Builders of small automation machines, such as feeders, labellers and belt or screw axes, need a 200 W AC servo motor for the common 60 mm servo mounting. It runs from their separate 220 V drive, which gives a 300 V link, 1.6 A continuous and 4.8 A peak, plus 5 V for feedback. Machines are hosed down, and axes must move smoothly at a crawl. No holding brake is wanted. We expect to sell 30,000 a year.

**It must fit:** a 50 h6 pilot, 3 mm high; four M5 screws on a 70 mm circle, put in from the motor's side; a 14 h6 shaft ending 30 mm from the mounting face, with a 5 x 5 x 16 key and an M5 thread in its end; the drive's four-way power plug and six-way feedback plug, on flying leads.

The maker is a mid-size motor builder with machining, winding and assembly shops. Its suppliers cover castings, forgings, extrusions, pressings, sintered parts, plastics, rubber, sheet metal, coatings and circuit boards.

| Target | Value |
|---|---|
| Torque | 0.64 N m rated, 1.92 N m peak |
| Speed | 3000 rpm rated, 6000 rpm top |
| Position feedback | absolute within a turn, 20 bits, serial |
| Shaft load | 180 N radial at mid-shaft, 90 N axial either way |
| Bearing life | 10,000 h at 3000 rpm under those loads |
| Cogging | at most 2% of rated torque |
| Length behind mounting face | at most 105 mm |
| Height, with lead outlets | at most 80 mm |
| Mass | at most 1.25 kg |
| Protection | IP65 body, IP54 at the shaft |
| Air | -20 to 40 °C, bolted to a 250 x 250 x 6 mm aluminium plate |
| Leads | at least 250 mm |
| Works cost | at most 45 euros |

---

## What the drive and the machine ask

Rated power is 0.64 N m x 314 rad/s = 201 W. At 1.6 A the motor must give 0.64 / 1.6 = 0.40 N m per ampere. For a sinusoidal machine that means at least 24 V of line back voltage per 1000 rpm. At 6000 rpm the peak must stay under the 300 V link.

The worst mechanical case is belt pull: 180 N at mid-shaft, 15 mm ahead of the mounting face, with 90 N of thrust.

## Main choices

| Question | Chosen | Rejected | Why it loses |
|---|---|---|---|
| Winding | nine teeth, one coil each | coils spanning a pole | at least 2 x (24 + 22) = 92 mm a turn before the heads rise, against about 82 |
| Stack | 24 mm | 36 mm, cooler | about 17 g per mm adds 0.2 kg: 1.3 kg |
| Front bearing | 6002 | thinner 6902 | under 10,000 h at its 4.36 kN rating |
| Body | aluminium | steel tube section | 51 cm³ of housing gains 0.26 kg: 1.36 kg |
| Encoder | disc on the motor's own shaft | bought unit with its own bearings, about 30 mm deep | with floor, clearance and cover, about 107 mm long |
| Leads | forward, under low caps | upright connectors, about 25 mm | 85 mm high |

## Torque from 24 mm of iron

The stator bore is 33 mm and the rotor 32 mm over its band, so the running gap is 0.5 mm. Shear in the gap is 0.64 / (2π x 0.0165² x 0.024) = 15.6 kPa at rated torque and 47 kPa at peak, which a field calculation has to confirm.

Each phase has three coils of 110 turns in series. I estimate 28 V per 1000 rpm for those 330 turns, to be tested. At 6000 rpm that peaks at 28 x 6 x √2 = 238 V, so the link still drives current, though with less torque in hand.

Nine teeth and six poles cog every 20°. The magnets therefore sit in two rows turned 10° apart, so that one row's cogging opposes the other's. The stacking holes lie 5° off the poles. With the rear half of the core turned over they line up, and one lamination serves both rows.

At 6000 rpm a 2.65 g magnet pulls outward with 0.00265 x 0.0142 x 628² = 15 N. An aramid band, 0.2 x 12 mm in section, carries that at 6 MPa even if the glue lets go. A 0.5 mm steel sleeve would widen the magnetic gap from 0.7 to 1.0 mm.

## Belt pull and the front bearing

The bearings stand 49 mm apart and the load hangs 27.9 mm ahead of the front one. That bearing carries 180 x 76.9 / 49 = 282 N, the rear one 102 N. Outward thrust adds to the 40 N spring preload, making 130 N axial. The equivalent load is about 0.56 x 282 + 1.8 x 130 = 392 N. With a rating of 5.6 kN, the 6002 lasts (5600 / 392)³ million turns, or 16,000 h at 3000 rpm.

The front bearing is fixed both ways. A bevelled circlip wedges a retainer against its outer ring; a shaft collar and a second circlip hold the inner ring. The rear 6001 slides, pressed forward by a wave washer, so heat cannot jam the pair.

The shaft sees 15 MPa in bending under the front bearing, and as much at the 14.3 mm circlip groove, 180 x 23.4 / 287, where the notch makes it worst. A notch factor of 5 gives 73 MPa; C45 endures about 250 MPa in reversed bending.

## A body that grips the stator when hot

One die-cast cup would be fewer pieces, but 1° of draft over 61.5 mm leaves 1.1 mm a side to bore away, into porous metal. I use a sawn extrusion between two short castings. Its relieved corners leave 0.5 mm beside an M5 cap head.

The stator is shrunk in with 0.09 mm of interference. The loosest pair has 0.0655 mm, which aluminium's extra expansion uses up after 0.0655 / (55 x 11.5e-6) = 104 K, at 124 °C. Epoxy in two grooves backs up the grip.

Cutting the front shield from bar would start with 60 x 60 x 21.7 mm, 211 g of aluminium, mostly for chips. The cost aim decides for die casting, with only fits, faces, grooves and holes machined.

## Absolute position in 23.5 mm

A glass disc on a brass hub is read from one side by a reflective chip. A shim of 0.1 to 1 mm, chosen for each motor, sets the 1.7 mm reading gap.

Eccentricity is the real error: 0.003 mm at the 10.7 mm track radius is one arc minute. The disc therefore floats 0.15 mm round its boss. It is centred under a camera while the shaft turns in its own bearings, then glued.

## Heat and 300 V

The 0.335 mm wire carries 1.6 / 0.088 = 18 A/mm², and the winding loses 3 x 1.6² x 5.4 = 41 W cold, 61 W at 140 °C. The short stack causes that. It must grow, with thicker wire; the mass leaves about 8 mm. I estimate 140 °C in the winding and 155 °C at its hottest turn, the limit of class F.

So the end insulators are PPS and the power cores have ETFE insulation. Common FR4 stops at about 130 °C, so the connection board needs a hotter grade. Slot liners stand 2.5 mm out of the iron to keep the creepage distance.

## Leads, seals and earth

A brass flange is crimped on each jacket and caught between a fork and the screw towers of its cap, so pull and twist stop there. The phase cores drop through a lined slot to solder pins on a ring-shaped board that links the coils. The earth core ends on a tag under the power cap, with slack, so it goes taut last. The encoder cores plug into their board.

Body joints have 1.5 mm O-rings in 1.15 mm grooves, a squeeze of 23%. The shaft seal runs at 4.7 m/s at top speed, against 10 allowed.

## Pieces and how they are made

| Piece | Material | Process, and what it asks |
|---|---|---|
| Housing | 6063-T6 | extruded, sawn, bored; one constant section |
| Shields, end cover | A380 | die-cast; draft, 0.5 mm stock on machined faces |
| Laminations | M400-50A | stamped; 1.44 million of each a year pay for the dies |
| Shaft | C45 | turned, milled, ground between centres |
| Retainer | 11SMnPb30 | turned, zinc plated |
| Hub, balance rings | brass C360 | turned |
| End insulators, encoder carrier | PPS-GF40 | injection moulded; even walls |
| Slot liners | polyester laminate, class F | die-cut, folded hot; plain PET film stops at about 130 °C |
| Outlet caps | PA6-GF30 V0 | injection moulded; open below |
| Gaskets, grommets | NBR | compression moulded |
| Circuit boards | FR4 | etched |

Bearings, magnets, circlips, seals, screws and leads with plugs are bought.

## Assembly and service

1. Insulate, wind, connect and varnish the stator, then shrink the housing over it.
2. Earth and solder the power lead; close its cap.
3. Build and balance the rotor, add bearings and front shield, and slide it in.
4. Close the rear housing; no wire crosses that joint.
5. Fit carrier, hub, disc and board; store the encoder offset; close cover and cap.

The encoder is reached by removing its lead's cap and the end cover, the shaft seal from the front. The front screws lie in the mounting face, so the rotor comes out only with the motor off its machine. A damaged power lead means soldering.

## Check against the brief

| Target | Verdict |
|---|---|
| Torque | to be tested; estimated 0.68 and 1.93 N m, so the peak has no reserve and needs the longer stack |
| Speed | to be tested; 238 V peak under 300 V |
| Feedback | 20 bits by the chosen chip; accuracy to be tested |
| Shaft load | met; 73 MPa at the notched groove against 250; 130 N of thrust against over 1 kN at the circlips |
| Bearing life | met for fatigue, 16,000 h against 10,000; grease life to be tested |
| Cogging | to be tested; estimated under 1% before magnet scatter |
| Length | met, 91 of 105 mm |
| Height | met at the outlets, 71 of 80 mm; the encoder lead arches over the power cap to about 83 mm; if the buyer counts it, a lower route must be worked out |
| Mass | estimated 1.1 kg, to be weighed |
| Protection | to be tested |
| 40 °C air | to be tested; class F with no reserve until the stack grows; -20 °C to be tested too |
| Leads | met, over 300 mm against 250 |
| Mounting | met: pilot 50 h6 x 3, M5 on 70, shaft 14 h6 x 30 with key and M5 thread; plug types to be confirmed by the buyer |
| Cost | not costed; quotes must be set against the 45 euros; castings, extrusion and one rotor lamination for both rows serve it |

Two more weak spots remain. The winding has no thermal sensor, so the drive must guard it; ask the buyer whether its overload trip can, or add a sensor. The power cap's screw holes break through the thin housing wall and rely on thread compound for their seal; a thicker top with blind holes would end that.

design.py (build123d, millimetres) builds the pieces and their assembly, and ends with product, the parts list, where each made piece names the folder of its shop programs. Its other words: bodies: what moves as one, the first standing still; joins: how the copies of a body hold; joints: a tree, each at 0 in the pose drawn; cables: drawn only; order: each copy with the way it comes from, and how far; show: about six seconds of the product at work; stands: false if it is held, hung or bolted down; mounted: what a wall, door or bench holds; in_place: wound, tied or threaded where it sits; carries: the load of its use; yearly: how many are made in a year; spec: the ratings, loads, sizes and flows of such a product; drives: what moves each axis; tolerances: datums, sizes and fits that matter, by piece. Part 1 of 2:

FILE: design.py
"""AC servo motor, 60 mm frame, 200 W, 0.64 N m at 3000 rpm, with a 20-bit encoder and no brake.

The motor's own frame: z runs along the shaft from the mounting face to the rear, y points up to the outlets.
"""

import functools
import math

from build123d import *


# Body
FRAME = 60
FLANGE_CORNER = 4
RELIEF = 20  # from the axis to the walls of the corner reliefs
LOBE_R = 3
FLANGE_T = 6
HOUSING_END = 67.5
REAR_END = 87.5
LENGTH = 91
HOUSING_L = HOUSING_END - FLANGE_T
REAR_L = REAR_END - HOUSING_END
COVER_T = LENGTH - REAR_END
TIE_R, TIE_ANGLE = 30.5, 32  # the M3 screws at both ends of the housing
COVER_SCREW_ANGLE = 90 - TIE_ANGLE
STOCK = 0.5  # on cast faces that are machined
LEAD_IN = 0.5

# Screws: thread, pitch, tap drill, clearance hole
M2, M2_5, M3, M5 = (2, 0.4, 1.6, 2.4), (2.5, 0.45, 2.05, 2.9), (3, 0.5, 2.5, 3.4), (5, 0.8, 4.2, 5.5)
HEAD_BORE, HEAD_DEPTH = 6, 3.1  # for the M3 cap heads
TIE_THREAD = 10

# Mounting face, to the 60 mm servo flange: pilot 50 h6, four M5 on a circle of 70
PILOT_D, PILOT_H = 50, 3
MOUNT_CIRCLE = 70
POCKET_IN, POCKET_OUT, POCKET_DEPTH = 18, 23.2, 2.5
RIBS, RIB_W, RIB_DROP, ROOT_R = 8, 2.8, 0.3, 0.5

# Bearings: bore, outside, width
FRONT_BEARING, REAR_BEARING = (15, 32, 9), (12, 28, 8)  # 6002 and 6001
BALL_D = 4.76
JOURNAL_GRIP = 0.01
SEAT_PLAY = 0.01
CIRCLIP_AT, CIRCLIP_T, CIRCLIP_ANGLE = 2, 1.2, 215
# The circlip's bevel wedges it against the retainer: seated 0.6 to 1.5 deep, it takes up 0.24 of length
BEVEL, BEVEL_FROM, CIRCLIP_SEATED = 15, 31.2, 33.7  # angle; diameters at which it starts, and ends as seated
CIRCLIP_GROOVE, CIRCLIP_ROOM = 35, 0.3  # the groove's front flank is gauged from the floor of the seat, within 0.02
RETAINER_AT = CIRCLIP_AT + CIRCLIP_T
RETAINER_D, RETAINER_HOLE = 31.95, 16.4
RETAINER_H, RETAINER_T = 5.2, 0.8
SEAL_D, SEAL_W, SEAL_FIT, SEAL_GRIP = 21, 3, 0.2, 0.15  # sealing ring G 15 x 21 x 3; its oversize, and its lip's
FRONT_BEARING_AT = RETAINER_AT + RETAINER_H
FRONT_BEARING_END = FRONT_BEARING_AT + FRONT_BEARING[2]
WAVE_H, WAVE_PRESS = 1.4, 0.2  # working height of the wave washer, and how far it is drawn into the bearing
SHIM_T = 0.2  # keeps the wave washer from fretting the aluminium
WAVE_AT = HOUSING_END - SHIM_T - WAVE_H
REAR_BEARING_AT = WAVE_AT - REAR_BEARING[2]
SHAFT_CLIP_T, SHAFT_CLIP_GROOVE, SHAFT_CLIP_SLOT = 1, 14.3, 1.1  # DIN 471, 15 x 1

# Inside the shields
HUB_R, HUB_CHAMFER, SHOULDER_D, SHOULDER_T = 19, 1.2, 28, 1.3  # front bearing hub
HUB_END = FRONT_BEARING_END + SHOULDER_T
WEB_AT = 3  # floor of the front shield's inner pockets
SPIGOT_L, SPIGOT_WALL, SPIGOT_PLAY = 4.5, 3, 0.05
CORD, GLAND_DEPTH, GLAND_W, GLAND_AT = 1.5, 1.15, 2, 1.2  # O-rings and their grooves
REAR_HUB_R, REAR_HUB_L, REAR_WALL = 16.5, 10, 3
BAR_W, BAR_H = 7, 4  # ribs of the rear housing
ROOM_R = 25  # encoder room
CARRIER_PILOT, CARRIER_PLAY = 20, 0.11
COVER_THREAD = 6
COVER_LIP, COVER_LIP_R, COVER_RECESS, COVER_RING_R, COVER_SINK = 1.2, 24.7, 1.5, 26.5, 5.7

# Stator
TEETH, SHEET, SHEETS = 9, 0.5, 48
STACK = SHEET * SHEETS
STACK_AT = 26
STACK_END = STACK_AT + STACK
STATOR_D, STATOR_BORE, SHRINK_FIT = 55, 33, 0.09  # the loosest pair grips up to 124 C
HOUSING_BORE = 54  # ahead of the stator's shoulder
BOND_AT, BOND_W, BOND_DEPTH = (0, 21), 2, 0.2  # grooves for the epoxy that bonds the stack in, from that shoulder
TOOTH_W, SLOT_OPENING, SLOT_R = 5.6, 2.4, 0.7
SLOT_BACK, SLOT_SHOULDER, SLOT_LIP = 23.7, 18.3, 17.3  # from the axis
HALF_PITCH = 180 / TEETH
PEG_R, PEG_HOLE, PEG_D, PEG_L = 25.4, 1.5, 1.4, 2.5
STATOR_ANGLE = 90 - 2 * HALF_PITCH  # the second tooth points up
# Winding to frame, for 250 V: 2.5 of creepage and 1.5 of clearance at least, to IEC 60664-1
LINER_T, LINER_OVER = 0.25, 2.5
LINER_L = STACK + 2 * LINER_OVER
WEDGE_LAP, WEDGE_LAND = (0.5, 2.2), 0.2  # where the slot wedge lies on the liner, from the liner's tip
PLATE_T, PLATE_IN = LINER_OVER + 0.1, 16.9  # end insulator
SADDLE_H, SADDLE_R, SADDLE_WALL = 3, 0.5, 1.3  # its rounded saddle over each tooth
WALL_OUT, WALL_H = 26.2, 5.5
CHEEK_H, CHEEK_W = 6.6, 7
POST_R, POST_W, POST_H, LUG_T, LUG_W, LUG_H = 25.5, 4, 8, 1, 2, 2  # posts for the connection board
COIL_ROWS = [(18.7, 3), (22.2, 4.2), (23.2, 1.3)]  # place along the tooth, build of the winding there
WIRE_D, TURNS, WRAPS = 0.375, 110, 4  # over the enamel; turns round the tooth, and round each coil pin
RING_IN, RING_T, RING_NOTCH_R, RING_NOTCH_W = 17.3, 1.2, 22, 7.6  # connection board, and its notch for the cores
RING_AT = STACK_END + POST_H
END_R, END_ANGLE = 24.6, 15  # coil pins, to either side of their tooth
END_PIN_W, END_PIN_L, END_PIN_SET, END_SEAT, END_HOLE = 0.6, 7.5, 2.6, 0.76, 1.1  # square pins in round holes
END_PIN_AT = STACK_END + WALL_H - END_PIN_SET
PIN_R, PIN_ANGLES, PIN_D, PIN_HOLE, PIN_H = 22.5, (-5, 25, 80), 1, 1.1, 2  # phase pins U, V and W, each over its own coil

# Rotor
POLES = 6
SKEW = 10  # between the two rows of magnets: half a period of the cogging, which it cancels
ROW_SHEETS, ROW_L = SHEETS // 2, STACK / 2
STACKING_R, STACKING_HOLE = 10.4, 2  # for the pins of the stacking jig
CORE_FLAT, CORE_NIB, CORE_SEAT, CORE_GRIP = 12.8, 14.5, 16, 0.05
MAGNET_W, MAGNET_T, MAGNET_CROWN = 11.5, 3, 13.5
MAGNET_SEAT = MAGNET_W + 0.2
BAND_T = 0.2
BALANCE_D, BALANCE_T = 30, 2.5

# Shaft, with a keyway to DIN 6885
SHAFT_D, SHAFT_L, SHAFT_STEP = 14, 30, 3.5
END_CENTRE = 3  # radius of the countersink at the tip
END_THREAD, STUB_CENTRE = 15, 1.9
KEY_W, KEY_L, KEY_FROM_TIP, KEYWAY_DEPTH = 5, 16, 5, 3
KEYWAY_W = KEY_W - 0.03  # P9
KEY_AT = -SHAFT_L + KEY_FROM_TIP + KEY_L / 2
ROTOR_ANGLE = -40
COLLAR_D, NECK_D = 19, 15
STUB_D, STUB_PLAY, STUB_END, STUB_THREAD = 8, 0.01, 74.5, 9.5

# Encoder
HUB_AT, HUB_D, HUB_FLANGE_D, HUB_FLANGE_T, HUB_WEB = 68.5, 12, 20, 1.2, 1.5
DISC_AT, DISC_D, DISC_BORE, DISC_T = 76.9, 26, 11.6, 1
DISC_FLOAT = 0.15  # round the hub's boss, so that the disc can be centred on its track
GAP_SHIM = 0.5  # chosen from 0.1 to 1 for each motor, to bring the disc 1.7 from the sensor within 0.1
HUB_FLOOR = STUB_END + GAP_SHIM
CARRIER_AT = HOUSING_END + REAR_WALL
CARRIER_D, CARRIER_H, CARRIER_WALL = 42, 10, 1.5
CARRIER_SCREW_R, CARRIER_THREAD = 17.5, 5.1
BOARD_PEG_R, BOARD_PEG_D, BOARD_PEG_HOLE = 18.8, 1.5, 1.6
BOARD_PEG_ANGLES = (40, 235)  # uneven, so that the board fits one way
BOARD_AT, BOARD_T = CARRIER_AT + CARRIER_H, 1.6
TRACK_R, SENSOR_W, SENSOR_H = 10.7, 5, 0.9
SOCKET_AT, SOCKET_W, SOCKET_L, SOCKET_H, SOCKET_PITCH = 13, 9.5, 4, 4.2, 1.25  # JST GH, five ways
LATCH_AT, LATCH_W = 1.2, 3

# Outlets
CAP_AT = (42, 71.5)  # power, encoder
CAP_W, CAP_L, CAP_H, CAP_TOP, CAP_SHOULDER, CAP_BEVEL = 20.4, 19.5, 11, 12.4, 3.4, 4.5
CAP_WALL, CAP_RIB = 1.5, 14.8
CAP_SCREW_X, CAP_POCKET, CAP_SEAT = 7.5, 4.6, 3
CAP_FOOT, CAP_THREAD = 4, 3.7
GASKET_T, GASKET_GAP = 1, 0.8  # free and squeezed
WAYS, WAY_L = ((-1.5, 15.6, 7.4), (0, 12.7, 9.6)), 4.4  # slot for the cores under each cap: across, back, width
BUSH_T, BUSH_L = 1, (3, 5.5)  # each gasket's collar, which lines that slot
GROMMET_R, GROMMET_NOSE, LEAD_H = 4.3, 1, 5.2
GROMMET_L, GROMMET_EARS, EARS_END, GROMMET_SQUEEZE = 2.8, 12, 3.7, 0.2
GROMMET_BORE = (6, 4.5)
STOP_AT, STOP_T, STOP_W, STOP_H = 5.3, 1, 10.6, 8.2  # flange of the ring that is crimped on each jacket
STOP_L, STOP_WALL, STOP_CRIMP = 2.4, 0.5, 0.3  # its sleeve, and how deep that bites
FORK_T, FORK_PLAY = 1.4, 0.1  # the rib in each cap that this flange pulls against
EARTH_AT, TAG_ANGLE, TOOTHED_T = 9.9, 45, 0.4  # earth screw in the housing, under the power cap
TAG_T, TAG_W, TAG_BEND, TAG_EYE = 0.3, 3, 4.5, 6
LEADS = POWER_LEAD, ENCODER_LEAD = 6.5, 5
POWER_CORE, ENCODER_CORE = 1.6, 0.9
LAY, JACKET_OVER = 0.85, 1.2  # the power cores off the middle of their lead; the jacket beyond its stop ring

# Labels and plugs
LABEL_T, LABEL_R, RATING_LABEL, RATING_AT, WARNING_D, WARNING_AT = 0.1, 2, (41, 26), 27.5, 20.5, 10.5
POWER_PLUG_W, POWER_PLUG_L, POWER_PITCH = 11.8, 27, 4.2
SLEEVE_D, SLEEVE_L = 10, 12
HOOD_L, HOOD_W, HOOD_T, HOOD_WAIST = 32, 18, 10, 12.4
GUARD_L, GUARD_AT, HOOK_W, HOOK_T = 5.5, 7.4, 2.4, 0.4  # the latches beside the shell
SHELL_L, SHELL_W, SHELL_T, NOSE_L = 8.3, 11, 5.4, 2.5  # IEEE 1394, six ways
SHELL_WALL, SHELL_TAB, SHELL_TAB_PITCH = 0.3, 1.2, 5.5

FROM_BASE = (Align.CENTER, Align.CENTER, Align.MIN)


def polar(radius, angle):
    return radius * math.cos(math.radians(angle)), radius * math.sin(math.radians(angle))


def lean(depth, angle):
    """What a draft of that angle comes to over a depth."""
    return depth * math.tan(math.radians(angle))


def outline(corners, plane=Plane.XY):
    """A flat face through corners (u, v), or (u, v, radius) where they are rounded."""
    if sum(a[0] * b[1] - a[1] * b[0] for a, b in zip(corners, corners[1:] + corners[:1])) < 0:
        corners = corners[::-1]  # anticlockwise, so that it faces the way its plane does
    with BuildSketch(mode=Mode.PRIVATE) as flat:
        Polygon(*[c[:2] for c in corners], align=None)
        for u, v, radius in (c for c in corners if len(c) == 3):
            fillet(flat.vertices().sort_by_distance((u, v, 0))[0], radius)
    return plane * flat.face()


def turned(corners, mode=Mode.ADD):
    """Revolves a section of (radius, z) corners about z."""
    revolve(outline(corners, Plane.XZ), Axis.Z, mode=mode)


def bored(diameter, z0, z1):
    """Cuts a round hole from z0 to z1 at the current locations."""
    with Locations((0, 0, min(z0, z1))):
        Cylinder(diameter / 2, abs(z1 - z0), align=FROM_BASE, mode=Mode.SUBTRACT)


def drilled_depth(screw, depth):
    return depth + 2 * screw[1]


def tapped(screw, depth, z, way):
    """A blind tapped hole from the face at z, running along z (way 1) or against it (-1), with its tap drill."""
    bored(screw[0], z, z + way * depth)
    bored(screw[2], z, z + way * drilled_depth(screw, depth))


def body_corners(grow=0):
    """The body's section: a square whose corners are relieved for the mounting screws."""
    half, relief = FRAME / 2 + grow, RELIEF + grow
    quarter = [(half, relief, LOBE_R + grow), (relief, relief, LOBE_R - grow), (relief, half, LOBE_R + grow)]
    return [(c * x - s * y, s * x + c * y, r) for c, s in ((1, 0), (0, 1), (-1, 0), (0, -1)) for x, y, r in quarter]


def rib(section, start, end):
    """A rib along +x, between two radii."""
    return extrude(outline(section, Plane.YZ.offset(start)), end - start, mode=Mode.PRIVATE)


def spigot_cut(diameter, face, way):
    """What the lathe takes off round a spigot that stands on a face: its seat, O-ring groove and lead-in."""
    r = (diameter - SPIGOT_PLAY) / 2
    floor = diameter / 2 - GLAND_DEPTH
    steps = [(FRAME, 0), (r, 0), (r, GLAND_AT), (floor, GLAND_AT), (floor, GLAND_AT + GLAND_W), (r, GLAND_AT + GLAND_W),
             (r, SPIGOT_L - LEAD_IN), (r - 2 * LEAD_IN, SPIGOT_L + LEAD_IN), (FRAME, SPIGOT_L + LEAD_IN)]
    turned([(x, face + way * z) for x, z in steps], Mode.SUBTRACT)


# ---------------------------------------------------------------- body

@functools.cache
def front_shield_casting():
    """As it leaves the die, which parts at the back of the flange."""
    nose, back, tip = -PILOT_H - STOCK, FLANGE_T + STOCK, FLANGE_T + SPIGOT_L
    floor, inner = POCKET_DEPTH - PILOT_H, HOUSING_BORE / 2 - SPIGOT_WALL
    pilot, spigot, bore = PILOT_D / 2 + STOCK, HOUSING_BORE / 2 + STOCK, FRONT_BEARING[1] / 2 - STOCK
    with BuildPart() as casting:
        with BuildSketch(Plane.XY.offset(back)):
            RectangleRounded(FRAME, FRAME, FLANGE_CORNER)
        extrude(amount=-back - STOCK, taper=1.5)
        turned([(0, nose), (pilot - 0.15, nose), (pilot, -STOCK, ROOT_R), (spigot + 0.8, -STOCK),
                (spigot + 0.8, back), (spigot, back, ROOT_R), (spigot - 0.2, tip),
                (HUB_R - 0.3, tip), (HUB_R - 0.5, HUB_END - HUB_CHAMFER), (HUB_R - 0.5 - HUB_CHAMFER, HUB_END), (0, HUB_END)])
        turned([(POCKET_IN - 0.05, nose), (POCKET_IN + 0.25, floor, 0.8), (POCKET_OUT - 0.25, floor, 0.8), (POCKET_OUT + 0.05, nose)],
               Mode.SUBTRACT)
        turned([(HUB_R - 0.3, tip), (HUB_R + 0.15, WEB_AT, 1), (inner - 0.45, WEB_AT, 1), (inner, tip)], Mode.SUBTRACT)
        top = RIB_DROP - PILOT_H
        outer_rib = [(-RIB_W / 2, floor + 0.5), (0.4 - RIB_W / 2, top, 0.8), (RIB_W / 2 - 0.4, top, 0.8), (RIB_W / 2, floor + 0.5)]
        inner_rib = [(-1.3, WEB_AT - 0.5), (1.3, WEB_AT - 0.5), (0.95, tip - 2, 0.6), (-0.95, tip - 2, 0.6)]
        for section, start, end in ((outer_rib, POCKET_IN - 1, POCKET_OUT + 0.5), (inner_rib, HUB_R - 1, inner + 1)):
            with PolarLocations(0, RIBS, 180 / RIBS):
                add(rib(section, start, end))
            fillet(casting.edges(Select.NEW), ROOT_R)
        seat = FRONT_BEARING_END - STOCK
        turned([(0, nose), (bore + 0.15, nose), (bore - 0.45, seat, 0.8), (SHOULDER_D / 2 - STOCK, seat),
                (SHOULDER_D / 2 - STOCK - 0.15, HUB_END), (0, HUB_END)], Mode.SUBTRACT)
        for radius, angle, hole in ((MOUNT_CIRCLE / 2, 45, M5[3]), (TIE_R, TIE_ANGLE, M3[3])):
            with Locations((0, 0, -STOCK)), PolarLocations(radius, 4, angle):
                Cone(hole / 2 - 0.1, hole / 2 - 0.4, back + STOCK, align=FROM_BASE, mode=Mode.SUBTRACT)
        with Locations((0, 0, -STOCK)), PolarLocations(TIE_R, 4, TIE_ANGLE):
            Cone(HEAD_BORE / 2 - 0.3, HEAD_BORE / 2 - 0.5, HEAD_DEPTH, align=FROM_BASE, mode=Mode.SUBTRACT)
    return casting.part


def bevel_corners(diameter):
    """The bevel of the bore circlip and of its groove as (radius, z), out to that diameter; z = 0 is the circlip's front."""
    return [(BEVEL_FROM / 2, 0), (diameter / 2, lean((diameter - BEVEL_FROM) / 2, BEVEL))]


def circlip_groove():
    """Its bevelled flank, its floor, and the lead-in behind it for bearing and O-ring."""
    bore, back = FRONT_BEARING[1] / 2, CIRCLIP_T + CIRCLIP_ROOM
    corners = [*bevel_corners(CIRCLIP_GROOVE), (CIRCLIP_GROOVE / 2, back), (bore + LEAD_IN / 2, back), (bore - LEAD_IN / 2, back + 2 * LEAD_IN)]
    return [(r, CIRCLIP_AT + z) for r, z in corners]


def make_front_shield():
    pilot, bore, floor = PILOT_D / 2, (FRONT_BEARING[1] + SEAT_PLAY) / 2, FRONT_BEARING_END
    with BuildPart() as shield:
        add(front_shield_casting())
        turned([(0, -PILOT_H - 1), (FRAME, -PILOT_H - 1), (FRAME, 0), (pilot, 0), (pilot, 0.3 - PILOT_H),
                (pilot - 0.3, -PILOT_H), (bore + 0.3, -PILOT_H), (bore, 0.3 - PILOT_H),
                (bore, floor), (SHOULDER_D / 2, floor), (SHOULDER_D / 2, HUB_END), (0, HUB_END)], Mode.SUBTRACT)
        turned(circlip_groove(), Mode.SUBTRACT)
        spigot_cut(HOUSING_BORE, FLANGE_T, 1)
        with PolarLocations(MOUNT_CIRCLE / 2, 4, 45):
            bored(M5[3], 0, FLANGE_T)
            Cone(M5[3] / 2 + 0.3, M5[3] / 2, 0.3, align=FROM_BASE, mode=Mode.SUBTRACT)
        with PolarLocations(TIE_R, 4, TIE_ANGLE):
            bored(M3[3], 0, FLANGE_T)
            bored(HEAD_BORE, 0, HEAD_DEPTH)
    return shield.part


def top_face(cap_start):
    """The top of the body under a cap that starts there; its origin is the middle between the cap's screws."""
    return Plane(origin=(0, FRAME / 2, cap_start + CAP_L / 2), x_dir=(1, 0, 0), z_dir=(0, 1, 0))


def core_way(outlet, cap_start):
    """The slot through the top wall by which the cores go in. The motor's x runs against the outlet's."""
    across, back, width = WAYS[outlet]
    with BuildSketch(Plane.XZ.offset(-FRAME / 2), mode=Mode.PRIVATE) as way:
        with Locations((-across, cap_start + back)):
            SlotOverall(width, WAY_L)
    return way.sketch


def make_housing():
    seat, bore, shoulder = STATOR_D / 2, HOUSING_BORE / 2, STACK_AT - FLANGE_T
    with BuildPart() as housing:
        extrude(outline(body_corners()), HOUSING_L)
        turned([(0, 0), (bore + 0.4, 0), (bore, 0.8), (bore, shoulder), (seat, shoulder), (seat, HOUSING_L - 0.8),
                (seat + 0.4, HOUSING_L), (0, HOUSING_L)], Mode.SUBTRACT)
        for start in BOND_AT:
            bored(STATOR_D + 2 * BOND_DEPTH, shoulder + start, shoulder + start + BOND_W)
        with PolarLocations(TIE_R, 4, TIE_ANGLE):
            tapped(M3, TIE_THREAD, 0, 1)
            tapped(M3, TIE_THREAD, HOUSING_L, -1)
        extrude(core_way(0, CAP_AT[0] - FLANGE_T), 6, dir=(0, -1, 0), mode=Mode.SUBTRACT)
        with Locations(top_face(CAP_AT[0] - FLANGE_T)), GridLocations(2 * CAP_SCREW_X, 0, 2, 1):
            bored(M2[0], 0, -6)
        with Locations(top_face(CAP_AT[0] - FLANGE_T)), Locations((0, CAP_L / 2 - EARTH_AT)):
            bored(M3[0], 0, -6)
    return housing.part


@functools.cache
def rear_housing_casting():
    """As it leaves the die, which parts at its rear face. z = 0 is the face that meets the housing."""
    back, floor = REAR_L + STOCK, REAR_WALL + STOCK
    spigot, inner, bore = STATOR_D / 2 + STOCK, STATOR_D / 2 - SPIGOT_WALL, REAR_BEARING[1] / 2 - STOCK
    with BuildPart() as casting:
        with BuildSketch(Plane.XY.offset(back)):
            add(outline(body_corners()))
            with Locations((0, FRAME / 2)):
                Rectangle(CAP_W + 1, 3 * STOCK)  # pad for the encoder outlet
        extrude(amount=-back - STOCK, taper=1)
        turned([(0, -REAR_HUB_L), (REAR_HUB_R, -REAR_HUB_L), (REAR_HUB_R + 0.2, -SPIGOT_L), (spigot - 0.2, -SPIGOT_L),
                (spigot, -STOCK, ROOT_R), (spigot + 0.8, -STOCK), (spigot + 0.8, 0), (0, 0)])
        turned([(REAR_HUB_R + 0.2, -SPIGOT_L), (REAR_HUB_R + 0.55, 0, 1), (inner - 0.35, 0, 1), (inner, -SPIGOT_L)], Mode.SUBTRACT)
        with PolarLocations(0, 4):
            add(rib([(-BAR_W / 2 - 0.35, 0.5), (-BAR_W / 2, -BAR_H, 0.6), (BAR_W / 2, -BAR_H, 0.6), (BAR_W / 2 + 0.35, 0.5)],
                    REAR_HUB_R - 1.5, inner + 1))
        fillet(casting.edges(Select.NEW), ROOT_R)
        turned([(0, -REAR_HUB_L), (bore + 0.15, -REAR_HUB_L), (bore - 0.35, -STOCK, 0.8),
                (CARRIER_PILOT / 2 - STOCK, -STOCK), (CARRIER_PILOT / 2 - STOCK + 0.25, floor),
                (ROOM_R - lean(back - floor, 2.3), floor, 1.5), (ROOM_R, back), (0, back)], Mode.SUBTRACT)
        with PolarLocations(TIE_R, 4, TIE_ANGLE):
            with Locations((0, 0, -STOCK)):
                Cone(1.55, 1.25, REAR_L / 2 + STOCK, align=FROM_BASE, mode=Mode.SUBTRACT)
            with Locations((0, 0, REAR_L / 2)):
                Cone(1.25, 1.55, REAR_L / 2 + STOCK, align=FROM_BASE, mode=Mode.SUBTRACT)
        with Locations((0, 0, -STOCK)), PolarLocations(TIE_R - 0.3, 4, COVER_SCREW_ANGLE):
            Cone(1.9, 1.4, 11, align=FROM_BASE, mode=Mode.SUBTRACT)  # cores out the lobes behind the cover screws
    return casting.part


def make_rear_housing():
    bore, pilot, cap = (REAR_BEARING[1] + SEAT_PLAY) / 2, CARRIER_PILOT / 2, CAP_AT[1] - HOUSING_END
    with BuildPart() as housing:
        add(rear_housing_casting())
        spigot_cut(STATOR_D, 0, -1)
        turned([(0, -REAR_HUB_L), (bore + LEAD_IN, -REAR_HUB_L), (bore, LEAD_IN - REAR_HUB_L), (bore, 0),
                (pilot, 0), (pilot, REAR_WALL), (CARRIER_D / 2 + 0.5, REAR_WALL),
                (CARRIER_D / 2 + 0.5, REAR_L), (FRAME, REAR_L), (FRAME, REAR_L + 1), (0, REAR_L + 1)], Mode.SUBTRACT)
        with Locations((0, FRAME / 2, 0)):
            Box(FRAME, 2, 3 * REAR_L, align=(Align.CENTER, Align.MIN, Align.CENTER), mode=Mode.SUBTRACT)
        with PolarLocations(TIE_R, 4, TIE_ANGLE):
            bored(M3[3], 0, REAR_L)
            bored(HEAD_BORE, REAR_L - HEAD_DEPTH, REAR_L)
        with PolarLocations(TIE_R, 4, COVER_SCREW_ANGLE):
            tapped(M2_5, COVER_THREAD, REAR_L, -1)
        with PolarLocations(CARRIER_SCREW_R, 2):
            tapped(M2, CARRIER_THREAD, REAR_WALL, -1)
        extrude(core_way(1, cap), 8, dir=(0, -1, 0), mode=Mode.SUBTRACT)
        with Locations(top_face(cap)), GridLocations(2 * CAP_SCREW_X, 0, 2, 1):
            tapped(M2, CAP_THREAD, 0, -1)
    return housing.part


@functools.cache
def end_cover_casting():
    """As it leaves the die, which parts at its inner face."""
    lip = COVER_LIP_R
    with BuildPart() as casting:
        extrude(outline(body_corners(), Plane.XY.offset(-STOCK)), COVER_T + STOCK, taper=2)
        fillet(casting.faces().sort_by(Axis.Z)[-1].edges(), 0.6)
        turned([(0, -COVER_LIP), (lip + STOCK - 0.1, -COVER_LIP), (lip + STOCK, -STOCK), (0, -STOCK)])
        turned([(0, -COVER_LIP), (lip - 1.6, -COVER_LIP), (lip - 1.9, COVER_RECESS, 1), (0, COVER_RECESS)], Mode.SUBTRACT)
        sink = (COVER_SINK - M2_5[3]) / 2
        with PolarLocations(TIE_R, 4, COVER_SCREW_ANGLE):
            with Locations((0, 0, -STOCK)):
                Cone(M2_5[3] / 2 + 0.2, M2_5[3] / 2, COVER_T + STOCK - sink, align=FROM_BASE, mode=Mode.SUBTRACT)
            with Locations((0, 0, COVER_T - sink)):
                Cone(M2_5[3] / 2, COVER_SINK / 2, sink, align=FROM_BASE, mode=Mode.SUBTRACT)
    return casting.part


def make_end_cover():
    lip, inner, outer = COVER_LIP_R, COVER_RING_R - GLAND_W / 2, COVER_RING_R + GLAND_W / 2
    with BuildPart() as cover:
        add(end_cover_casting())
        turned([(lip, -COVER_LIP), (FRAME, -COVER_LIP), (FRAME, 0), (outer, 0), (outer, GLAND_DEPTH),
                (inner, GLAND_DEPTH), (inner, 0), (lip, 0)], Mode.SUBTRACT)
    return cover.part


def retainer_bore():
    """The retainer's inside as (radius, z), from the back: room for the shaft's circlip, seat of the seal, hole."""
    seat, step = SEAL_D / 2, RETAINER_T + SEAL_W
    return [(SHOULDER_D / 2, RETAINER_H), (SHOULDER_D / 2, step), (seat + 0.2, step), (seat, step - LEAD_IN), (seat, RETAINER_T),
            (RETAINER_HOLE / 2, RETAINER_T), (RETAINER_HOLE / 2, 0)]


def make_bearing_retainer():
    """Its rim clamps the front bearing's outer ring. It carries the shaft seal, and an O-ring that seals it in the bore and keeps it from turning."""
    outer, floor = RETAINER_D / 2, FRONT_BEARING[1] / 2 - GLAND_DEPTH
    with BuildPart() as retainer:
        turned([*retainer_bore(), (outer - 0.2, 0), (outer, 0.2), (outer, GLAND_AT), (floor, GLAND_AT), (floor, GLAND_AT + GLAND_W),
                (outer, GLAND_AT + GLAND_W), (outer, RETAINER_H - 0.3), (outer - 0.3, RETAINER_H)])
    return retainer.part


# ---------------------------------------------------------------- stator

def flank(u):
    """Half the slot's width at u from the axis; the slot lies along +x."""
    return lean(u, HALF_PITCH) - TOOTH_W / 2 / math.cos(math.radians(HALF_PITCH))


def slot_corners(start=STATOR_BORE / 2 - 1):
    half = [(start, SLOT_OPENING / 2), (SLOT_LIP, SLOT_OPENING / 2), (SLOT_SHOULDER, flank(SLOT_SHOULDER), SLOT_R),
            (SLOT_BACK, flank(SLOT_BACK), SLOT_R)]
    return [(u, -v, *r) for u, v, *r in half] + half[::-1]


def toothed_ring(outer, inner):
    """The stator's section, with a tooth along +x."""
    with BuildSketch(mode=Mode.PRIVATE) as ring:
        Circle(outer)
        Circle(inner, mode=Mode.SUBTRACT)
        slot = outline(slot_corners())
        with PolarLocations(0, TEETH, HALF_PITCH):
            add(slot, mode=Mode.SUBTRACT)
    return ring.sketch


def make_stator_lamination():
    """All nine teeth are alike, so that each phase has the same iron and the stack can be turned as it is built."""
    with BuildPart() as lamination:
        with BuildSketch():
            add(toothed_ring((STATOR_D + SHRINK_FIT) / 2, STATOR_BORE / 2))
            with PolarLocations(PEG_R, TEETH):
                Circle(PEG_HOLE / 2, mode=Mode.SUBTRACT)
        extrude(amount=SHEET)
    return lamination.part


def liner_corners():
    """The liner's outside, from tip to tip: it covers the shoes, the flanks and the back of the slot."""
    half = [(SLOT_LIP, SLOT_OPENING / 2), (SLOT_SHOULDER, flank(SLOT_SHOULDER)), (SLOT_BACK, flank(SLOT_BACK))]
    return [(u, -v) for u, v in half] + half[::-1]


def make_slot_liner():
    with BuildPart() as liner:
        with BuildSketch():
            with BuildLine():
                FilletPolyline(liner_corners(), radius=SLOT_R)
                offset(amount=LINER_T, side=Side.LEFT)
            make_face()
        extrude(amount=LINER_L, dir=(0, 0, 1))
    return liner.part


def make_slot_wedge():
    """Shuts the slot's mouth; it lies on both tips of the liner."""
    tip, shoulder = (Vector(corner) for corner in liner_corners()[:-3:-1])
    along = (shoulder - tip).normalized()
    front, back = (tip + Vector(along.Y, -along.X) * LINER_T + along * lap for lap in WEDGE_LAP)
    half = [(front.X, front.Y), (back.X, back.Y), (back.X + WEDGE_LAND, back.Y)]
    with BuildPart() as wedge:
        extrude(outline([(u, -v) for u, v in half] + half[::-1]), LINER_L)
    return wedge.part


@functools.cache
def make_end_insulator():
    """Backs the liners where they stand out of the stack, and leads the wire over a saddle on each tooth.

    Cheeks and wall keep the coil heads in. The wall also stops the liners, and carries the coil pins and the connection board.
    """
    root, side = COIL_ROWS[0][0] - 0.25, TOOTH_W / 2
    half = [(PLATE_IN, CHEEK_W / 2), (PLATE_IN + 0.9, CHEEK_W / 2), (root, side - 0.1)]
    saddle = [(-side, 0), (side, 0), (side, SADDLE_H, SADDLE_R), (-side, SADDLE_H, SADDLE_R)]
    with BuildPart() as insulator:
        extrude(toothed_ring(WALL_OUT, PLATE_IN), PLATE_T)
        with PolarLocations(0, TEETH):
            add(rib(saddle, root - 0.5, POST_R - 0.3))
            add(extrude(outline([(x, -y) for x, y in half[::-1]] + half, Plane.XY.offset(PLATE_T)), CHEEK_H - PLATE_T, taper=1, mode=Mode.PRIVATE))
        with BuildSketch(Plane.XY.offset(PLATE_T)):
            Circle(WALL_OUT)
            RegularPolygon(SLOT_BACK - LINER_T, TEETH, major_radius=False, mode=Mode.SUBTRACT)
        extrude(amount=WALL_H - PLATE_T, taper=1)
        for width, foot, height in ((POST_W, WALL_H, POST_H - WALL_H), (LUG_W, WALL_H, POST_H + LUG_H - WALL_H)):
            with BuildSketch(Plane.XY.offset(foot)), PolarLocations(POST_R, 3):
                Rectangle(LUG_T, width)
            extrude(amount=height, taper=0.7)
        with BuildSketch(), PolarLocations((PLATE_IN + SLOT_BACK + 0.6) / 2, TEETH):
            RectangleRounded(SLOT_BACK + 0.6 - PLATE_IN - 2 * SADDLE_WALL, TOOTH_W - 2 * SADDLE_WALL, 0.5)
        extrude(amount=SADDLE_H - SADDLE_WALL, mode=Mode.SUBTRACT)  # cores the saddles out
        with Locations(coil_ends()):
            bored(END_SEAT, WALL_H - END_PIN_SET, WALL_H)
        with Locations((0, 0, -PEG_L)), PolarLocations(PEG_R, 3):
            Cone(PEG_D / 2 - 0.1, PEG_D / 2, PEG_L, align=FROM_BASE)
    return insulator.part


def make_coil():
    """The winding round the tooth that lies along +x, its start and finish wrapped round their pins; z = 0 is the middle of the stack."""
    width, length, wrap = TOOTH_W + 2 * LINER_T, STACK + 2 * SADDLE_H, STACK / 2 + WALL_H + 0.2
    with BuildPart() as coil:
        for x, build in COIL_ROWS:
            with BuildSketch(Plane.YZ.offset(x)):
                RectangleRounded(width + 2 * build, length + 2 * build, build + SADDLE_R)
        loft(ruled=True)
        with BuildSketch(Plane.YZ):
            RectangleRounded(width, length, SADDLE_R)
        extrude(amount=WALL_OUT, mode=Mode.SUBTRACT)
        for side in (-1, 1):
            pin = Vector(*polar(END_R, side * END_ANGLE), wrap)
            tail = Vector(COIL_ROWS[1][0] - WIRE_D, side * (width / 2 + 1.5), wrap) - pin
            with Locations(Plane(pin + Vector(0, 0, WIRE_D), z_dir=tail)):
                Cylinder(WIRE_D / 2, tail.length, align=FROM_BASE)
            with Locations(pin):
                Cylinder(END_SEAT / 2 + WIRE_D, WRAPS * WIRE_D, align=FROM_BASE)
                Box(END_PIN_W, END_PIN_W, WRAPS * WIRE_D, align=FROM_BASE, mode=Mode.SUBTRACT)
    return coil.part


def coil_ends():
    return [polar(END_R, 2 * HALF_PITCH * k + side * END_ANGLE) for k in range(TEETH) for side in (-1, 1)]


def phase_pins():
    return [polar(PIN_R, angle) for angle in PIN_ANGLES]


def make_connection_board():
    with BuildPart() as board:
        with BuildSketch():
            Circle(WALL_OUT)
            Circle(RING_IN, mode=Mode.SUBTRACT)
            with PolarLocations(WALL_OUT, 3):
                RectangleRounded(2 * (WALL_OUT - POST_R) + LUG_T + 0.2, LUG_W + 0.4, 0.5, mode=Mode.SUBTRACT)
            with PolarLocations(WALL_OUT, 1, 2 * HALF_PITCH):
                RectangleRounded(2 * (WALL_OUT - RING_NOTCH_R), RING_NOTCH_W, 1, mode=Mode.SUBTRACT)
            with Locations(coil_ends()):
                Circle(END_HOLE / 2, mode=Mode.SUBTRACT)
            with Locations(phase_pins()):
                Circle(PIN_HOLE / 2, mode=Mode.SUBTRACT)
        extrude(amount=RING_T)
    return board.part


def make_coil_pin():
    """Square wire, pointed at both ends. Its corners cut into the insulator's hole, and the plastic gives way beside its flats."""
    with BuildPart() as pin:
        Box(END_PIN_W, END_PIN_W, END_PIN_L, align=FROM_BASE)
        chamfer(pin.faces().filter_by(Axis.Z).edges(), END_PIN_W / 4)
    return pin.part


def make_phase_pin():
    """A solder terminal; z = 0 is the face of the board. Its tail ends flush, clear of the coil heads."""
    with BuildPart() as pin:
        r = PIN_D / 2
        turned([(0, -RING_T), (r, -RING_T), (r, 0), (2 * r, 0), (2 * r, 0.4), (r, 0.4),
                (r, PIN_H - 0.4), (1.6 * r, PIN_H - 0.4), (1.6 * r, PIN_H), (0, PIN_H)])
    return pin.part


# ---------------------------------------------------------------- rotor

def shaft_steps():
    """Diameter of each step of the shaft, and where it ends."""
    return [(SHAFT_D, -SHAFT_STEP), (FRONT_BEARING[0] + JOURNAL_GRIP, FRONT_BEARING_END),
            (COLLAR_D, STACK_AT - BALANCE_T), (CORE_SEAT, STACK_END + BALANCE_T + 1),
            (NECK_D, REAR_BEARING_AT), (REAR_BEARING[0] + JOURNAL_GRIP, HOUSING_END - 1), (STUB_D - STUB_PLAY, STUB_END)]


def shaft_profile():
    """The shaft's outline as (radius, z), from the tip to the rear, with a chamfer at each outer corner."""
    steps, start, corners = shaft_steps(), -SHAFT_L, []
    for k, (diameter, end) in enumerate(steps):
        r = diameter / 2
        ahead, behind = (r - steps[n][0] / 2 if 0 <= n < len(steps) else r for n in (k - 1, k + 1))
        edge = 0.7 if k == 0 else 0.3
        corners += [(r, start)] if ahead < 0 else [(r, start + 0.5)] if ahead < 0.6 else [(r - edge, start), (r, start + edge)]
        corners += [(r, end)] if behind < 0 else [(r, end - 0.5)] if behind < 0.6 else [(r, end - edge), (r - edge, end)]
        start = end
    return corners


def make_shaft():
    """The seat of the rotor core is knurled."""
    with BuildPart() as shaft:
        turned([(0, -SHAFT_L), *shaft_profile(), (0, STUB_END)])
        clip = FRONT_BEARING_AT - SHAFT_CLIP_SLOT
        turned([(SHAFT_CLIP_GROOVE / 2, clip), (COLLAR_D, clip), (COLLAR_D, FRONT_BEARING_AT), (SHAFT_CLIP_GROOVE / 2, FRONT_BEARING_AT)],
               Mode.SUBTRACT)
        with BuildSketch(Plane(origin=(SHAFT_D / 2, 0, KEY_AT), x_dir=(0, 0, 1), z_dir=(1, 0, 0))):
            SlotOverall(KEY_L, KEYWAY_W)
        extrude(amount=-KEYWAY_DEPTH, mode=Mode.SUBTRACT)
        tapped(M5, END_THREAD, -SHAFT_L, 1)
        tapped(M3, STUB_THREAD, STUB_END, -1)
        turned([(0, -SHAFT_L), (END_CENTRE, -SHAFT_L), (0, END_CENTRE - SHAFT_L)], Mode.SUBTRACT)  # the mouths of both holes are centres
        turned([(0, STUB_END), (STUB_CENTRE, STUB_END), (0, STUB_END - STUB_CENTRE)], Mode.SUBTRACT)
    return shaft.part


def make_rotor_lamination():
    """Six flats for the magnets, with a nib between each two. The stacking holes lie half the skew off the poles: the rear row is turned over."""
    with BuildPart() as lamination:
        with BuildSketch():
            Circle(CORE_NIB)
            Circle((CORE_SEAT - CORE_GRIP) / 2, mode=Mode.SUBTRACT)
            with PolarLocations(CORE_FLAT + MAGNET_T, POLES):
                Rectangle(2 * MAGNET_T, MAGNET_SEAT, mode=Mode.SUBTRACT)
            with PolarLocations(STACKING_R, POLES, SKEW / 2):
                Circle(STACKING_HOLE / 2, mode=Mode.SUBTRACT)
        extrude(amount=SHEET)
    return lamination.part


def make_magnet():
    """Crowned, to cut cogging; x = 0 is its glued face."""
    with BuildPart() as magnet:
        with BuildSketch():
            Rectangle(MAGNET_T + 1, MAGNET_W, align=(Align.MIN, Align.CENTER))
            with Locations((MAGNET_T - MAGNET_CROWN, 0)):
                Circle(MAGNET_CROWN, mode=Mode.INTERSECT)
        extrude(amount=ROW_L)
    return magnet.part


def make_magnet_band():
    """Yarn drawn taut from crown to crown, over one row."""
    centres = CORE_FLAT + MAGNET_T - MAGNET_CROWN
    with BuildPart() as band:
        for radius, mode in ((MAGNET_CROWN + BAND_T, Mode.ADD), (MAGNET_CROWN, Mode.SUBTRACT)):
            with BuildSketch():
                RegularPolygon(centres, POLES)
                offset(amount=radius)
            extrude(amount=ROW_L, mode=mode)
    return band.part


def make_balance_ring():
    bore, outer = (CORE_SEAT - CORE_GRIP) / 2, BALANCE_D / 2
    with BuildPart() as ring:
        with BuildSketch():
            Circle(outer)
            Circle(bore, mode=Mode.SUBTRACT)
        extrude(amount=BALANCE_T)
        chamfer(ring.edges().filter_by(GeomType.CIRCLE), 0.3)
    return ring.part


# ---------------------------------------------------------------- encoder

def hub_profile():
    """The hub's outside as (radius, z), from its open end."""
    disc, r, boss = DISC_AT - HUB_AT, HUB_D / 2, DISC_BORE / 2 - DISC_FLOAT
    top = disc + DISC_T + 1
    return [(r - 0.3, 0), (r, 0.3), (r, disc - HUB_FLANGE_T), (HUB_FLANGE_D / 2, disc - HUB_FLANGE_T),
            (HUB_FLANGE_D / 2, disc), (boss, disc), (boss, top - 0.3), (boss - 0.3, top)]


def make_encoder_hub():
    floor, top = HUB_FLOOR - HUB_AT, hub_profile()[-1][1]
    with BuildPart() as hub:
        turned([(STUB_D / 2 + 0.3, 0), *hub_profile(), (0, top), (0, floor), (STUB_D / 2, floor), (STUB_D / 2, 0.3)])
        bored(M3[3], floor, top)
        bored(HEAD_BORE, floor + HUB_WEB, top)
    return hub.part


def make_code_disc():
    with BuildPart() as disc:
        with BuildSketch():
            Circle(DISC_D / 2)
            Circle(DISC_BORE / 2, mode=Mode.SUBTRACT)
        extrude(amount=DISC_T)
    return disc.part


@functools.cache
def make_encoder_carrier():
    """Holds the board over the disc. Its floor closes round the hub and keeps bearing grease off the disc."""
    outer, pilot, hole, t = CARRIER_D / 2, (CARRIER_PILOT - CARRIER_PLAY) / 2, HUB_D / 2 + 0.5, CARRIER_WALL
    with BuildPart() as carrier:
        turned([(hole, 0), (pilot - t, 0), (pilot - t + 0.05, -2.2), (pilot - 0.3, -2.2), (pilot, -1.9),
                (pilot, 0), (outer, 0), (outer - 0.15, CARRIER_H),
                (outer - t, CARRIER_H), (outer - t - 0.15, t, 0.6), (hole, t)])
        for angles, centre, radius in (((0, 180), CARRIER_SCREW_R, 2.7), (BOARD_PEG_ANGLES, BOARD_PEG_R, 1.3)):
            with Locations([(*polar(centre, angle), t) for angle in angles]):
                Cone(radius, radius - 0.15, CARRIER_H - t, align=FROM_BASE)
        with Locations([(*polar(BOARD_PEG_R, angle), CARRIER_H) for angle in BOARD_PEG_ANGLES]):
            Cone(BOARD_PEG_D / 2, BOARD_PEG_D / 2 - 0.05, BOARD_T + 0.4, align=FROM_BASE)
        with PolarLocations(CARRIER_SCREW_R, 2):
            Cone(M2[3] / 2, M2[3] / 2 + 0.1, CARRIER_H, align=FROM_BASE, mode=Mode.SUBTRACT)
    return carrier.part


def make_encoder_board():
    with BuildPart() as board:
        with BuildSketch():
            Circle(CARRIER_D / 2)
            with PolarLocations(CARRIER_SCREW_R, 2):
                Circle(1.1, mode=Mode.SUBTRACT)
            with Locations([polar(BOARD_PEG_R, angle) for angle in BOARD_PEG_ANGLES]):
                Circle(BOARD_PEG_HOLE / 2, mode=Mode.SUBTRACT)
        extrude(amount=BOARD_T)
    return board.part


def make_encoder_sensor():
    with BuildPart() as sensor:
        Box(SENSOR_W, SENSOR_W, SENSOR_H, align=(Align.CENTER, Align.CENTER, Align.MAX))
    return sensor.part


def make_encoder_socket():
    """Its mouth lies at y = 0 and faces +y."""
    with BuildPart() as socket:
        Box(SOCKET_W, SOCKET_L, SOCKET_H, align=(Align.CENTER, Align.MAX, Align.MIN))
        with Locations((0, 0, SOCKET_H / 2)):
            Box(SOCKET_W - 1.9, SOCKET_L - 0.8, SOCKET_H - 1.2, align=(Align.CENTER, Align.MAX, Align.CENTER), mode=Mode.SUBTRACT)
        with Locations((0, -LATCH_AT, SOCKET_H - 0.6)):
            Box(LATCH_W + 0.2, 1.4, 0.6, align=(Align.CENTER, Align.MAX, Align.MIN), mode=Mode.SUBTRACT)  # window for the plug's latch
    return socket.part


def make_core_plug():
    with BuildPart() as plug:
        with Locations((0, 0.8 - SOCKET_L, SOCKET_H / 2)):
            Box(SOCKET_W - 1.9, 5.7, SOCKET_H - 1.2, align=(Align.CENTER, Align.MIN, Align.CENTER))
        top, catch = SOCKET_H - 0.6, -LATCH_AT - 0.05
        extrude(outline([(catch, top), (catch, top + 0.4), (catch - 1.2, top)], Plane.YZ), LATCH_W / 2, both=True)  # latch and key
        with Locations((0, 0.8 - SOCKET_L, top - 0.5)):
            Box(LATCH_W + 0.6, 4.7, 0.5, align=(Align.CENTER, Align.MIN, Align.MAX), mode=Mode.SUBTRACT)
    return plug.part


# ---------------------------------------------------------------- outlets: z = 0 is the top of the body, y runs back from the cap's front

def notch(radius, z):
    """Two slots, round about the cap's screws and open to the sides."""
    with BuildSketch(Plane.XY.offset(z), mode=Mode.PRIVATE) as slots:
        with Locations((-CAP_SCREW_X - 4, CAP_L / 2), (CAP_SCREW_X + 4, CAP_L / 2)):
            SlotCenterToCenter(8, 2 * radius)
    return slots.sketch


def cap_form(inset=0):
    """The cap's outer form, or the room inside it: sloping sides, and a bevel at the back."""
    half, top, high = CAP_W / 2 - inset, CAP_TOP / 2 - 0.55 * inset, CAP_H - inset
    shoulder, draft = CAP_SHOULDER - 0.25 * inset, lean(CAP_H, 2)
    side = [(half, 0), (half - 0.1, shoulder), (top, high)]
    front, back = inset, CAP_L - inset
    with BuildPart(mode=Mode.PRIVATE) as form:
        extrude(outline(side + [(-x, z) for x, z in side[::-1]], Plane.XZ), -CAP_L)
        extrude(outline([(front, 0), (back, 0), (back - 0.2, CAP_H - CAP_BEVEL - 0.4 * inset),
                         (CAP_L - CAP_BEVEL - 0.4 * inset, high), (front + draft, high)], Plane.YZ), CAP_W, both=True, mode=Mode.INTERSECT)
        fillet([e for e in form.edges() if e.center().Z > 0.01], 0.5)
    return form.part


def arch(r):
    """An opening for the lead, and the grommet's section."""
    with BuildSketch(Plane.XZ, mode=Mode.PRIVATE) as section:
        with BuildLine():
            Polyline((-r, LEAD_H), (-r - 0.2, GASKET_GAP), (r + 0.2, GASKET_GAP), (r, LEAD_H))
            ThreePointArc((r, LEAD_H), (0, LEAD_H + r), (-r, LEAD_H))
        make_face()
    return section.sketch


def cross_rib(front, back):
    """A wall across the cap's hollow, with its draft."""
    draft = lean(CAP_H, 0.5)
    return extrude(outline([(front, 0), (back, 0), (back + draft, CAP_H), (front - draft, CAP_H)], Plane.YZ), CAP_W, both=True, mode=Mode.PRIVATE)


@functools.cache
def cap_room(outlet):
    """The hollow of the cap. The stop ring's flange stands between a fork and the squared fronts of the screw towers."""
    fork, tower, opening = STOP_AT - FORK_PLAY, CAP_POCKET / 2 + 1.1, LEADS[outlet] / 2 + STOP_WALL + FORK_PLAY
    with BuildPart(mode=Mode.PRIVATE) as room:
        add(cap_form(CAP_WALL))
        with BuildSketch():
            add(notch(tower, 0))
            with Locations((0, STOP_AT + STOP_T + FORK_PLAY)), GridLocations(CAP_W, 0, 2, 1):
                RectangleRounded(CAP_W - 2 * (CAP_SCREW_X - tower) + 0.1, tower + 1, 0.5, align=(Align.CENTER, Align.MIN))
        extrude(amount=CAP_H, taper=-0.6, mode=Mode.SUBTRACT)
        add(cross_rib(fork - FORK_T, fork), mode=Mode.SUBTRACT)
        extrude(arch(opening).moved(Pos(0, CAP_WALL + 1)), STOP_AT - CAP_WALL - 0.5, dir=(0, 1, 0))
        extrude(arch(GROMMET_R - 0.05), CAP_WALL + 1, dir=(0, 1, 0))
        if outlet:
            add(cross_rib(CAP_RIB, CAP_RIB + 1), mode=Mode.SUBTRACT)  # seals ahead of the end cover's seam
        else:
            with BuildSketch(), Locations((CAP_TOP / 2 - 0.5, CAP_L - CAP_WALL)):
                Rectangle(1, 3)
            extrude(amount=CAP_H, taper=-0.6, mode=Mode.SUBTRACT)  # strikes the encoder gasket's key, so that the caps cannot be swapped
    return room.part


@functools.cache
def outlet_cap(outlet):
    with BuildPart() as cap:
        add(cap_form())
        add(cap_room(outlet), mode=Mode.SUBTRACT)
        split(bisect_by=Plane.XY.offset(GASKET_GAP), keep=Keep.TOP)
        extrude(notch(CAP_POCKET / 2, CAP_SEAT), CAP_H, taper=-1, mode=Mode.SUBTRACT)
        with Locations((0, CAP_L / 2)), GridLocations(2 * CAP_SCREW_X, 0, 2, 1):
            Cylinder(CAP_FOOT / 2, GASKET_GAP, align=FROM_BASE)  # feet: they limit the gasket's squeeze
            bored(M2[3] - 0.2, 0, CAP_SEAT)
    return cap.part

def make_power_cap():
    return outlet_cap(0)


def make_encoder_cap():
    return outlet_cap(1)


def outlet_gasket(outlet):
    (*way, width), collar = WAYS[outlet], BUSH_L[outlet]
    with BuildPart() as gasket:
        with BuildSketch():
            with Locations((0, CAP_L / 2)):
                RectangleRounded(CAP_W - 0.2, CAP_L - 0.2, 0.6)
        extrude(amount=GASKET_T)
        with BuildSketch(), Locations(tuple(way)):
            SlotOverall(width, WAY_L)
        extrude(amount=-collar, taper=1)
        with BuildSketch(Plane.XY.offset(-collar)), Locations(tuple(way)):
            SlotOverall(width - 2 * BUSH_T, WAY_L - 2 * BUSH_T)
        extrude(amount=collar + GASKET_T, taper=-1, mode=Mode.SUBTRACT)
        extrude(notch(CAP_FOOT / 2 + 0.1, 0), GASKET_T, mode=Mode.SUBTRACT)
    return gasket.part


def make_power_gasket():
    with BuildPart() as gasket:
        add(outlet_gasket(0))
        with BuildSketch(), Locations(Pos(0, EARTH_AT) * Rot(0, 0, TAG_ANGLE)):
            Circle(3.2)
            RectangleRounded(TAG_BEND + 0.4, TAG_W + 0.4, 0.5, align=(Align.MIN, Align.CENTER))
        extrude(amount=GASKET_T, mode=Mode.SUBTRACT)  # window for the earth tag, which it aims
    return gasket.part


def make_encoder_gasket():
    with BuildPart() as gasket:
        add(outlet_gasket(1))
        with Locations((0, CAP_RIB + 2.1, GASKET_T)):
            Box(CAP_TOP, 1.6, 2, align=FROM_BASE)  # keys it into the back of the cap
    return gasket.part


def grommet(bore):
    """Seals on the jacket when the cap is drawn down; its ears lie between the cap's front wall and its fork."""
    ears = CAP_WALL + lean(LEAD_H, 2)
    with BuildPart() as plug:
        extrude(arch(GROMMET_R + GROMMET_SQUEEZE).moved(Pos(0, -GROMMET_NOSE)), GROMMET_NOSE + GROMMET_L, dir=(0, 1, 0))
        chamfer([e for e in plug.faces().sort_by(Axis.Y)[0].edges() if e.center().Z > 1], 0.3)
        with Locations((0, ears, GASKET_GAP)):
            Box(GROMMET_EARS, EARS_END - ears, LEAD_H - GASKET_GAP, align=(Align.CENTER, Align.MIN, Align.MIN))
        with Locations((0, GROMMET_L)):
            Box(2 * GROMMET_R, EARS_END, CAP_H, align=(Align.CENTER, Align.MIN, Align.MIN), mode=Mode.SUBTRACT)  # room for the stop ring
        with Locations(Location((0, 0, LEAD_H), (90, 0, 0))):
            Cylinder(bore / 2, 4 * GROMMET_L, mode=Mode.SUBTRACT)
    return plug.part


def make_power_grommet():
    return grommet(GROMMET_BORE[0])


def make_encoder_grommet():
    return grommet(GROMMET_BORE[1])


def make_rating_label():
    with BuildPart() as label:
        with BuildSketch():
            RectangleRounded(*RATING_LABEL, LABEL_R)
        extrude(amount=LABEL_T)
    return label.part


def make_warning_label():
    with BuildPart() as label:
        Cylinder(WARNING_D / 2, LABEL_T, align=FROM_BASE)
    return label.part


# ---------------------------------------------------------------- bought plugs: x runs from the mouth to the lead

ALONG_X = (Align.MIN, Align.CENTER, Align.CENTER)


def make_power_plug():
    w = POWER_PLUG_W
    with BuildPart() as plug:
        Box(POWER_PLUG_L, w, w, align=ALONG_X)
        fillet(plug.edges().filter_by(Axis.X), 1.2)
        fillet(plug.faces().filter_by(Axis.X).edges(), 0.3)
        for x, side in ((3.5, -1), (10.5, -1), (16, -1), (14, 1)):  # latch catch and panel lugs
            lug = [(x - 1.8, w / 2), (x - 1, w / 2 + 1.6, 0.4), (x + 1.4, w / 2 + 1.6, 0.4), (x + 1.4, w / 2)]
            extrude(outline([(u, side * v, *r) for u, v, *r in lug]), 3.5, both=True)
        with BuildSketch(Plane.YZ):
            RectangleRounded(w - 1.6, w - 1.6, 0.6)
        extrude(amount=2.5, mode=Mode.SUBTRACT)  # shroud
        for start, depth in ((0, 10), (POWER_PLUG_L, -11)):
            with BuildSketch(Plane.YZ.offset(start)):
                with GridLocations(POWER_PITCH, POWER_PITCH, 2, 2):
                    RectangleRounded(POWER_PITCH - 0.5, POWER_PITCH - 0.5, 0.6)
            extrude(amount=depth, mode=Mode.SUBTRACT)
        with BuildSketch(Plane.YZ):
            with GridLocations(POWER_PITCH, POWER_PITCH, 2, 2):
                Circle(0.7)
        extrude(amount=POWER_PLUG_L, mode=Mode.SUBTRACT)
    return plug.part


def make_plug_sleeve():
    """Shrunk over the end of the jacket, behind the plug."""
    r = POWER_LEAD / 2
    with BuildPart() as sleeve:
        revolve(outline([(0, r), (0, SLEEVE_D / 2), (SLEEVE_L / 2, SLEEVE_D / 2, 10), (SLEEVE_L, r + 0.5), (SLEEVE_L, r)]), Axis.X)
    return sleeve.part


def make_power_contact():
    with BuildPart() as contact:
        revolve(outline([(3, 0), (3.6, 0.7), (16, 0.7), (16, 1.1), (22, 1.1), (22, 0)]), Axis.X)
    return contact.part


def make_encoder_plug_hood():
    half, waist = HOOD_W / 2, HOOD_WAIST / 2
    side = [(0, half - 1), (1, half), (6, half), (6.3, half - 0.6), (8.2, half - 0.6), (8.5, half), (13.5, half),
            (15.5, waist), (23.5, waist), (25.5, half), (HOOD_L, half, 1)]
    button = [(15.5, waist), (22, waist + 3, 0.4), (22.5, waist)]
    with BuildPart() as hood:
        extrude(outline([(x, -y, *r) for x, y, *r in side] + side[::-1]), HOOD_T / 2, both=True)
        fillet(hood.faces().filter_by(Axis.Z).edges(), 0.5)
        with BuildSketch(Plane.XY.offset(HOOD_T / 2), Plane.XY.offset(-HOOD_T / 2)), Locations((7.5, 0)):
            RectangleRounded(5.7, 14, 0.8)
        extrude(amount=0.3, both=True, mode=Mode.SUBTRACT)  # panels for the maker's mark
        with BuildSketch(Plane.YZ), GridLocations(2 * GUARD_AT, 0, 2, 1):
            RectangleRounded(2.4, 5, 0.5)
        extrude(amount=GUARD_L, dir=(-1, 0, 0))  # latch guards
        with Locations((-GUARD_L, 0)):
            Box(GUARD_L, 2 * GUARD_AT, HOOK_W, align=ALONG_X, mode=Mode.SUBTRACT)
        for way in (-1, 1):
            extrude(outline([(x, way * y, *r) for x, y, *r in button]), 3, both=True)  # release buttons
        with BuildSketch(Plane.YZ.offset(HOOD_L)):
            RectangleRounded(HOOD_WAIST, HOOD_T - 1.2, 1)
        extrude(amount=0.8)  # collar round the lead
        with BuildSketch(Plane.YZ.offset(HOOD_L + 0.8)):
            Circle(3.5)
        extrude(amount=-8, mode=Mode.SUBTRACT)
    return hood.part


def make_encoder_plug_latch():
    """A spring strip whose hook stands out ahead of its guard."""
    tip, inner = -GUARD_L - 1.4, GUARD_AT - HOOK_T
    with BuildPart() as latch:
        extrude(outline([(0, inner), (0, GUARD_AT), (-GUARD_L - 0.3, GUARD_AT), (-GUARD_L - 0.3, GUARD_AT + 0.8), (tip, GUARD_AT), (tip, inner)]),
                HOOK_W / 2, both=True)
    return latch.part


def shell_section(inset=0):
    w, t = SHELL_W / 2 - inset, SHELL_T / 2 - inset
    return outline([(-w, -t, 0.5), (w - 1.4, -t), (w, 1.4 - t), (w, t - 1.4), (w - 1.4, t), (-w, t, 0.5)], Plane.YZ)


def shell_tabs(length):
    """They fold the shell's front edge into the nose."""
    with BuildPart(mode=Mode.PRIVATE) as tabs:
        with Locations((0.2 - SHELL_L - length, -0.5, (SHELL_T - SHELL_WALL) / 2)), GridLocations(0, SHELL_TAB_PITCH, 1, 2):
            Box(length, SHELL_TAB, SHELL_WALL, align=ALONG_X)
    return tabs.part


def make_encoder_plug_shell():
    with BuildPart() as shell:
        extrude(shell_section(), 0.2 - SHELL_L)
        extrude(shell_section(-SHELL_WALL), -2)  # step up into the hood
        extrude(shell_section(SHELL_WALL), -SHELL_L, mode=Mode.SUBTRACT)
        add(shell_tabs(SHELL_TAB))
        with Locations((-SHELL_L / 2 - 0.5, -1, SHELL_T / 2 + 0.8)):
            Sphere(1, mode=Mode.SUBTRACT)  # dimple
    return shell.part


def make_encoder_plug_insert():
    with BuildPart() as insert:
        extrude(shell_section(SHELL_WALL), -SHELL_L)
        extrude(shell_section().moved(Pos(-SHELL_L, 0)), -NOSE_L)
        chamfer(insert.faces().sort_by(Axis.X)[0].edges(), 0.4)
        add(shell_tabs(SHELL_TAB + 0.3), mode=Mode.SUBTRACT)
        with Locations((-SHELL_L - NOSE_L, 0)):
            Box(7, 7, 1.8, align=ALONG_X, mode=Mode.SUBTRACT)
    return insert.part
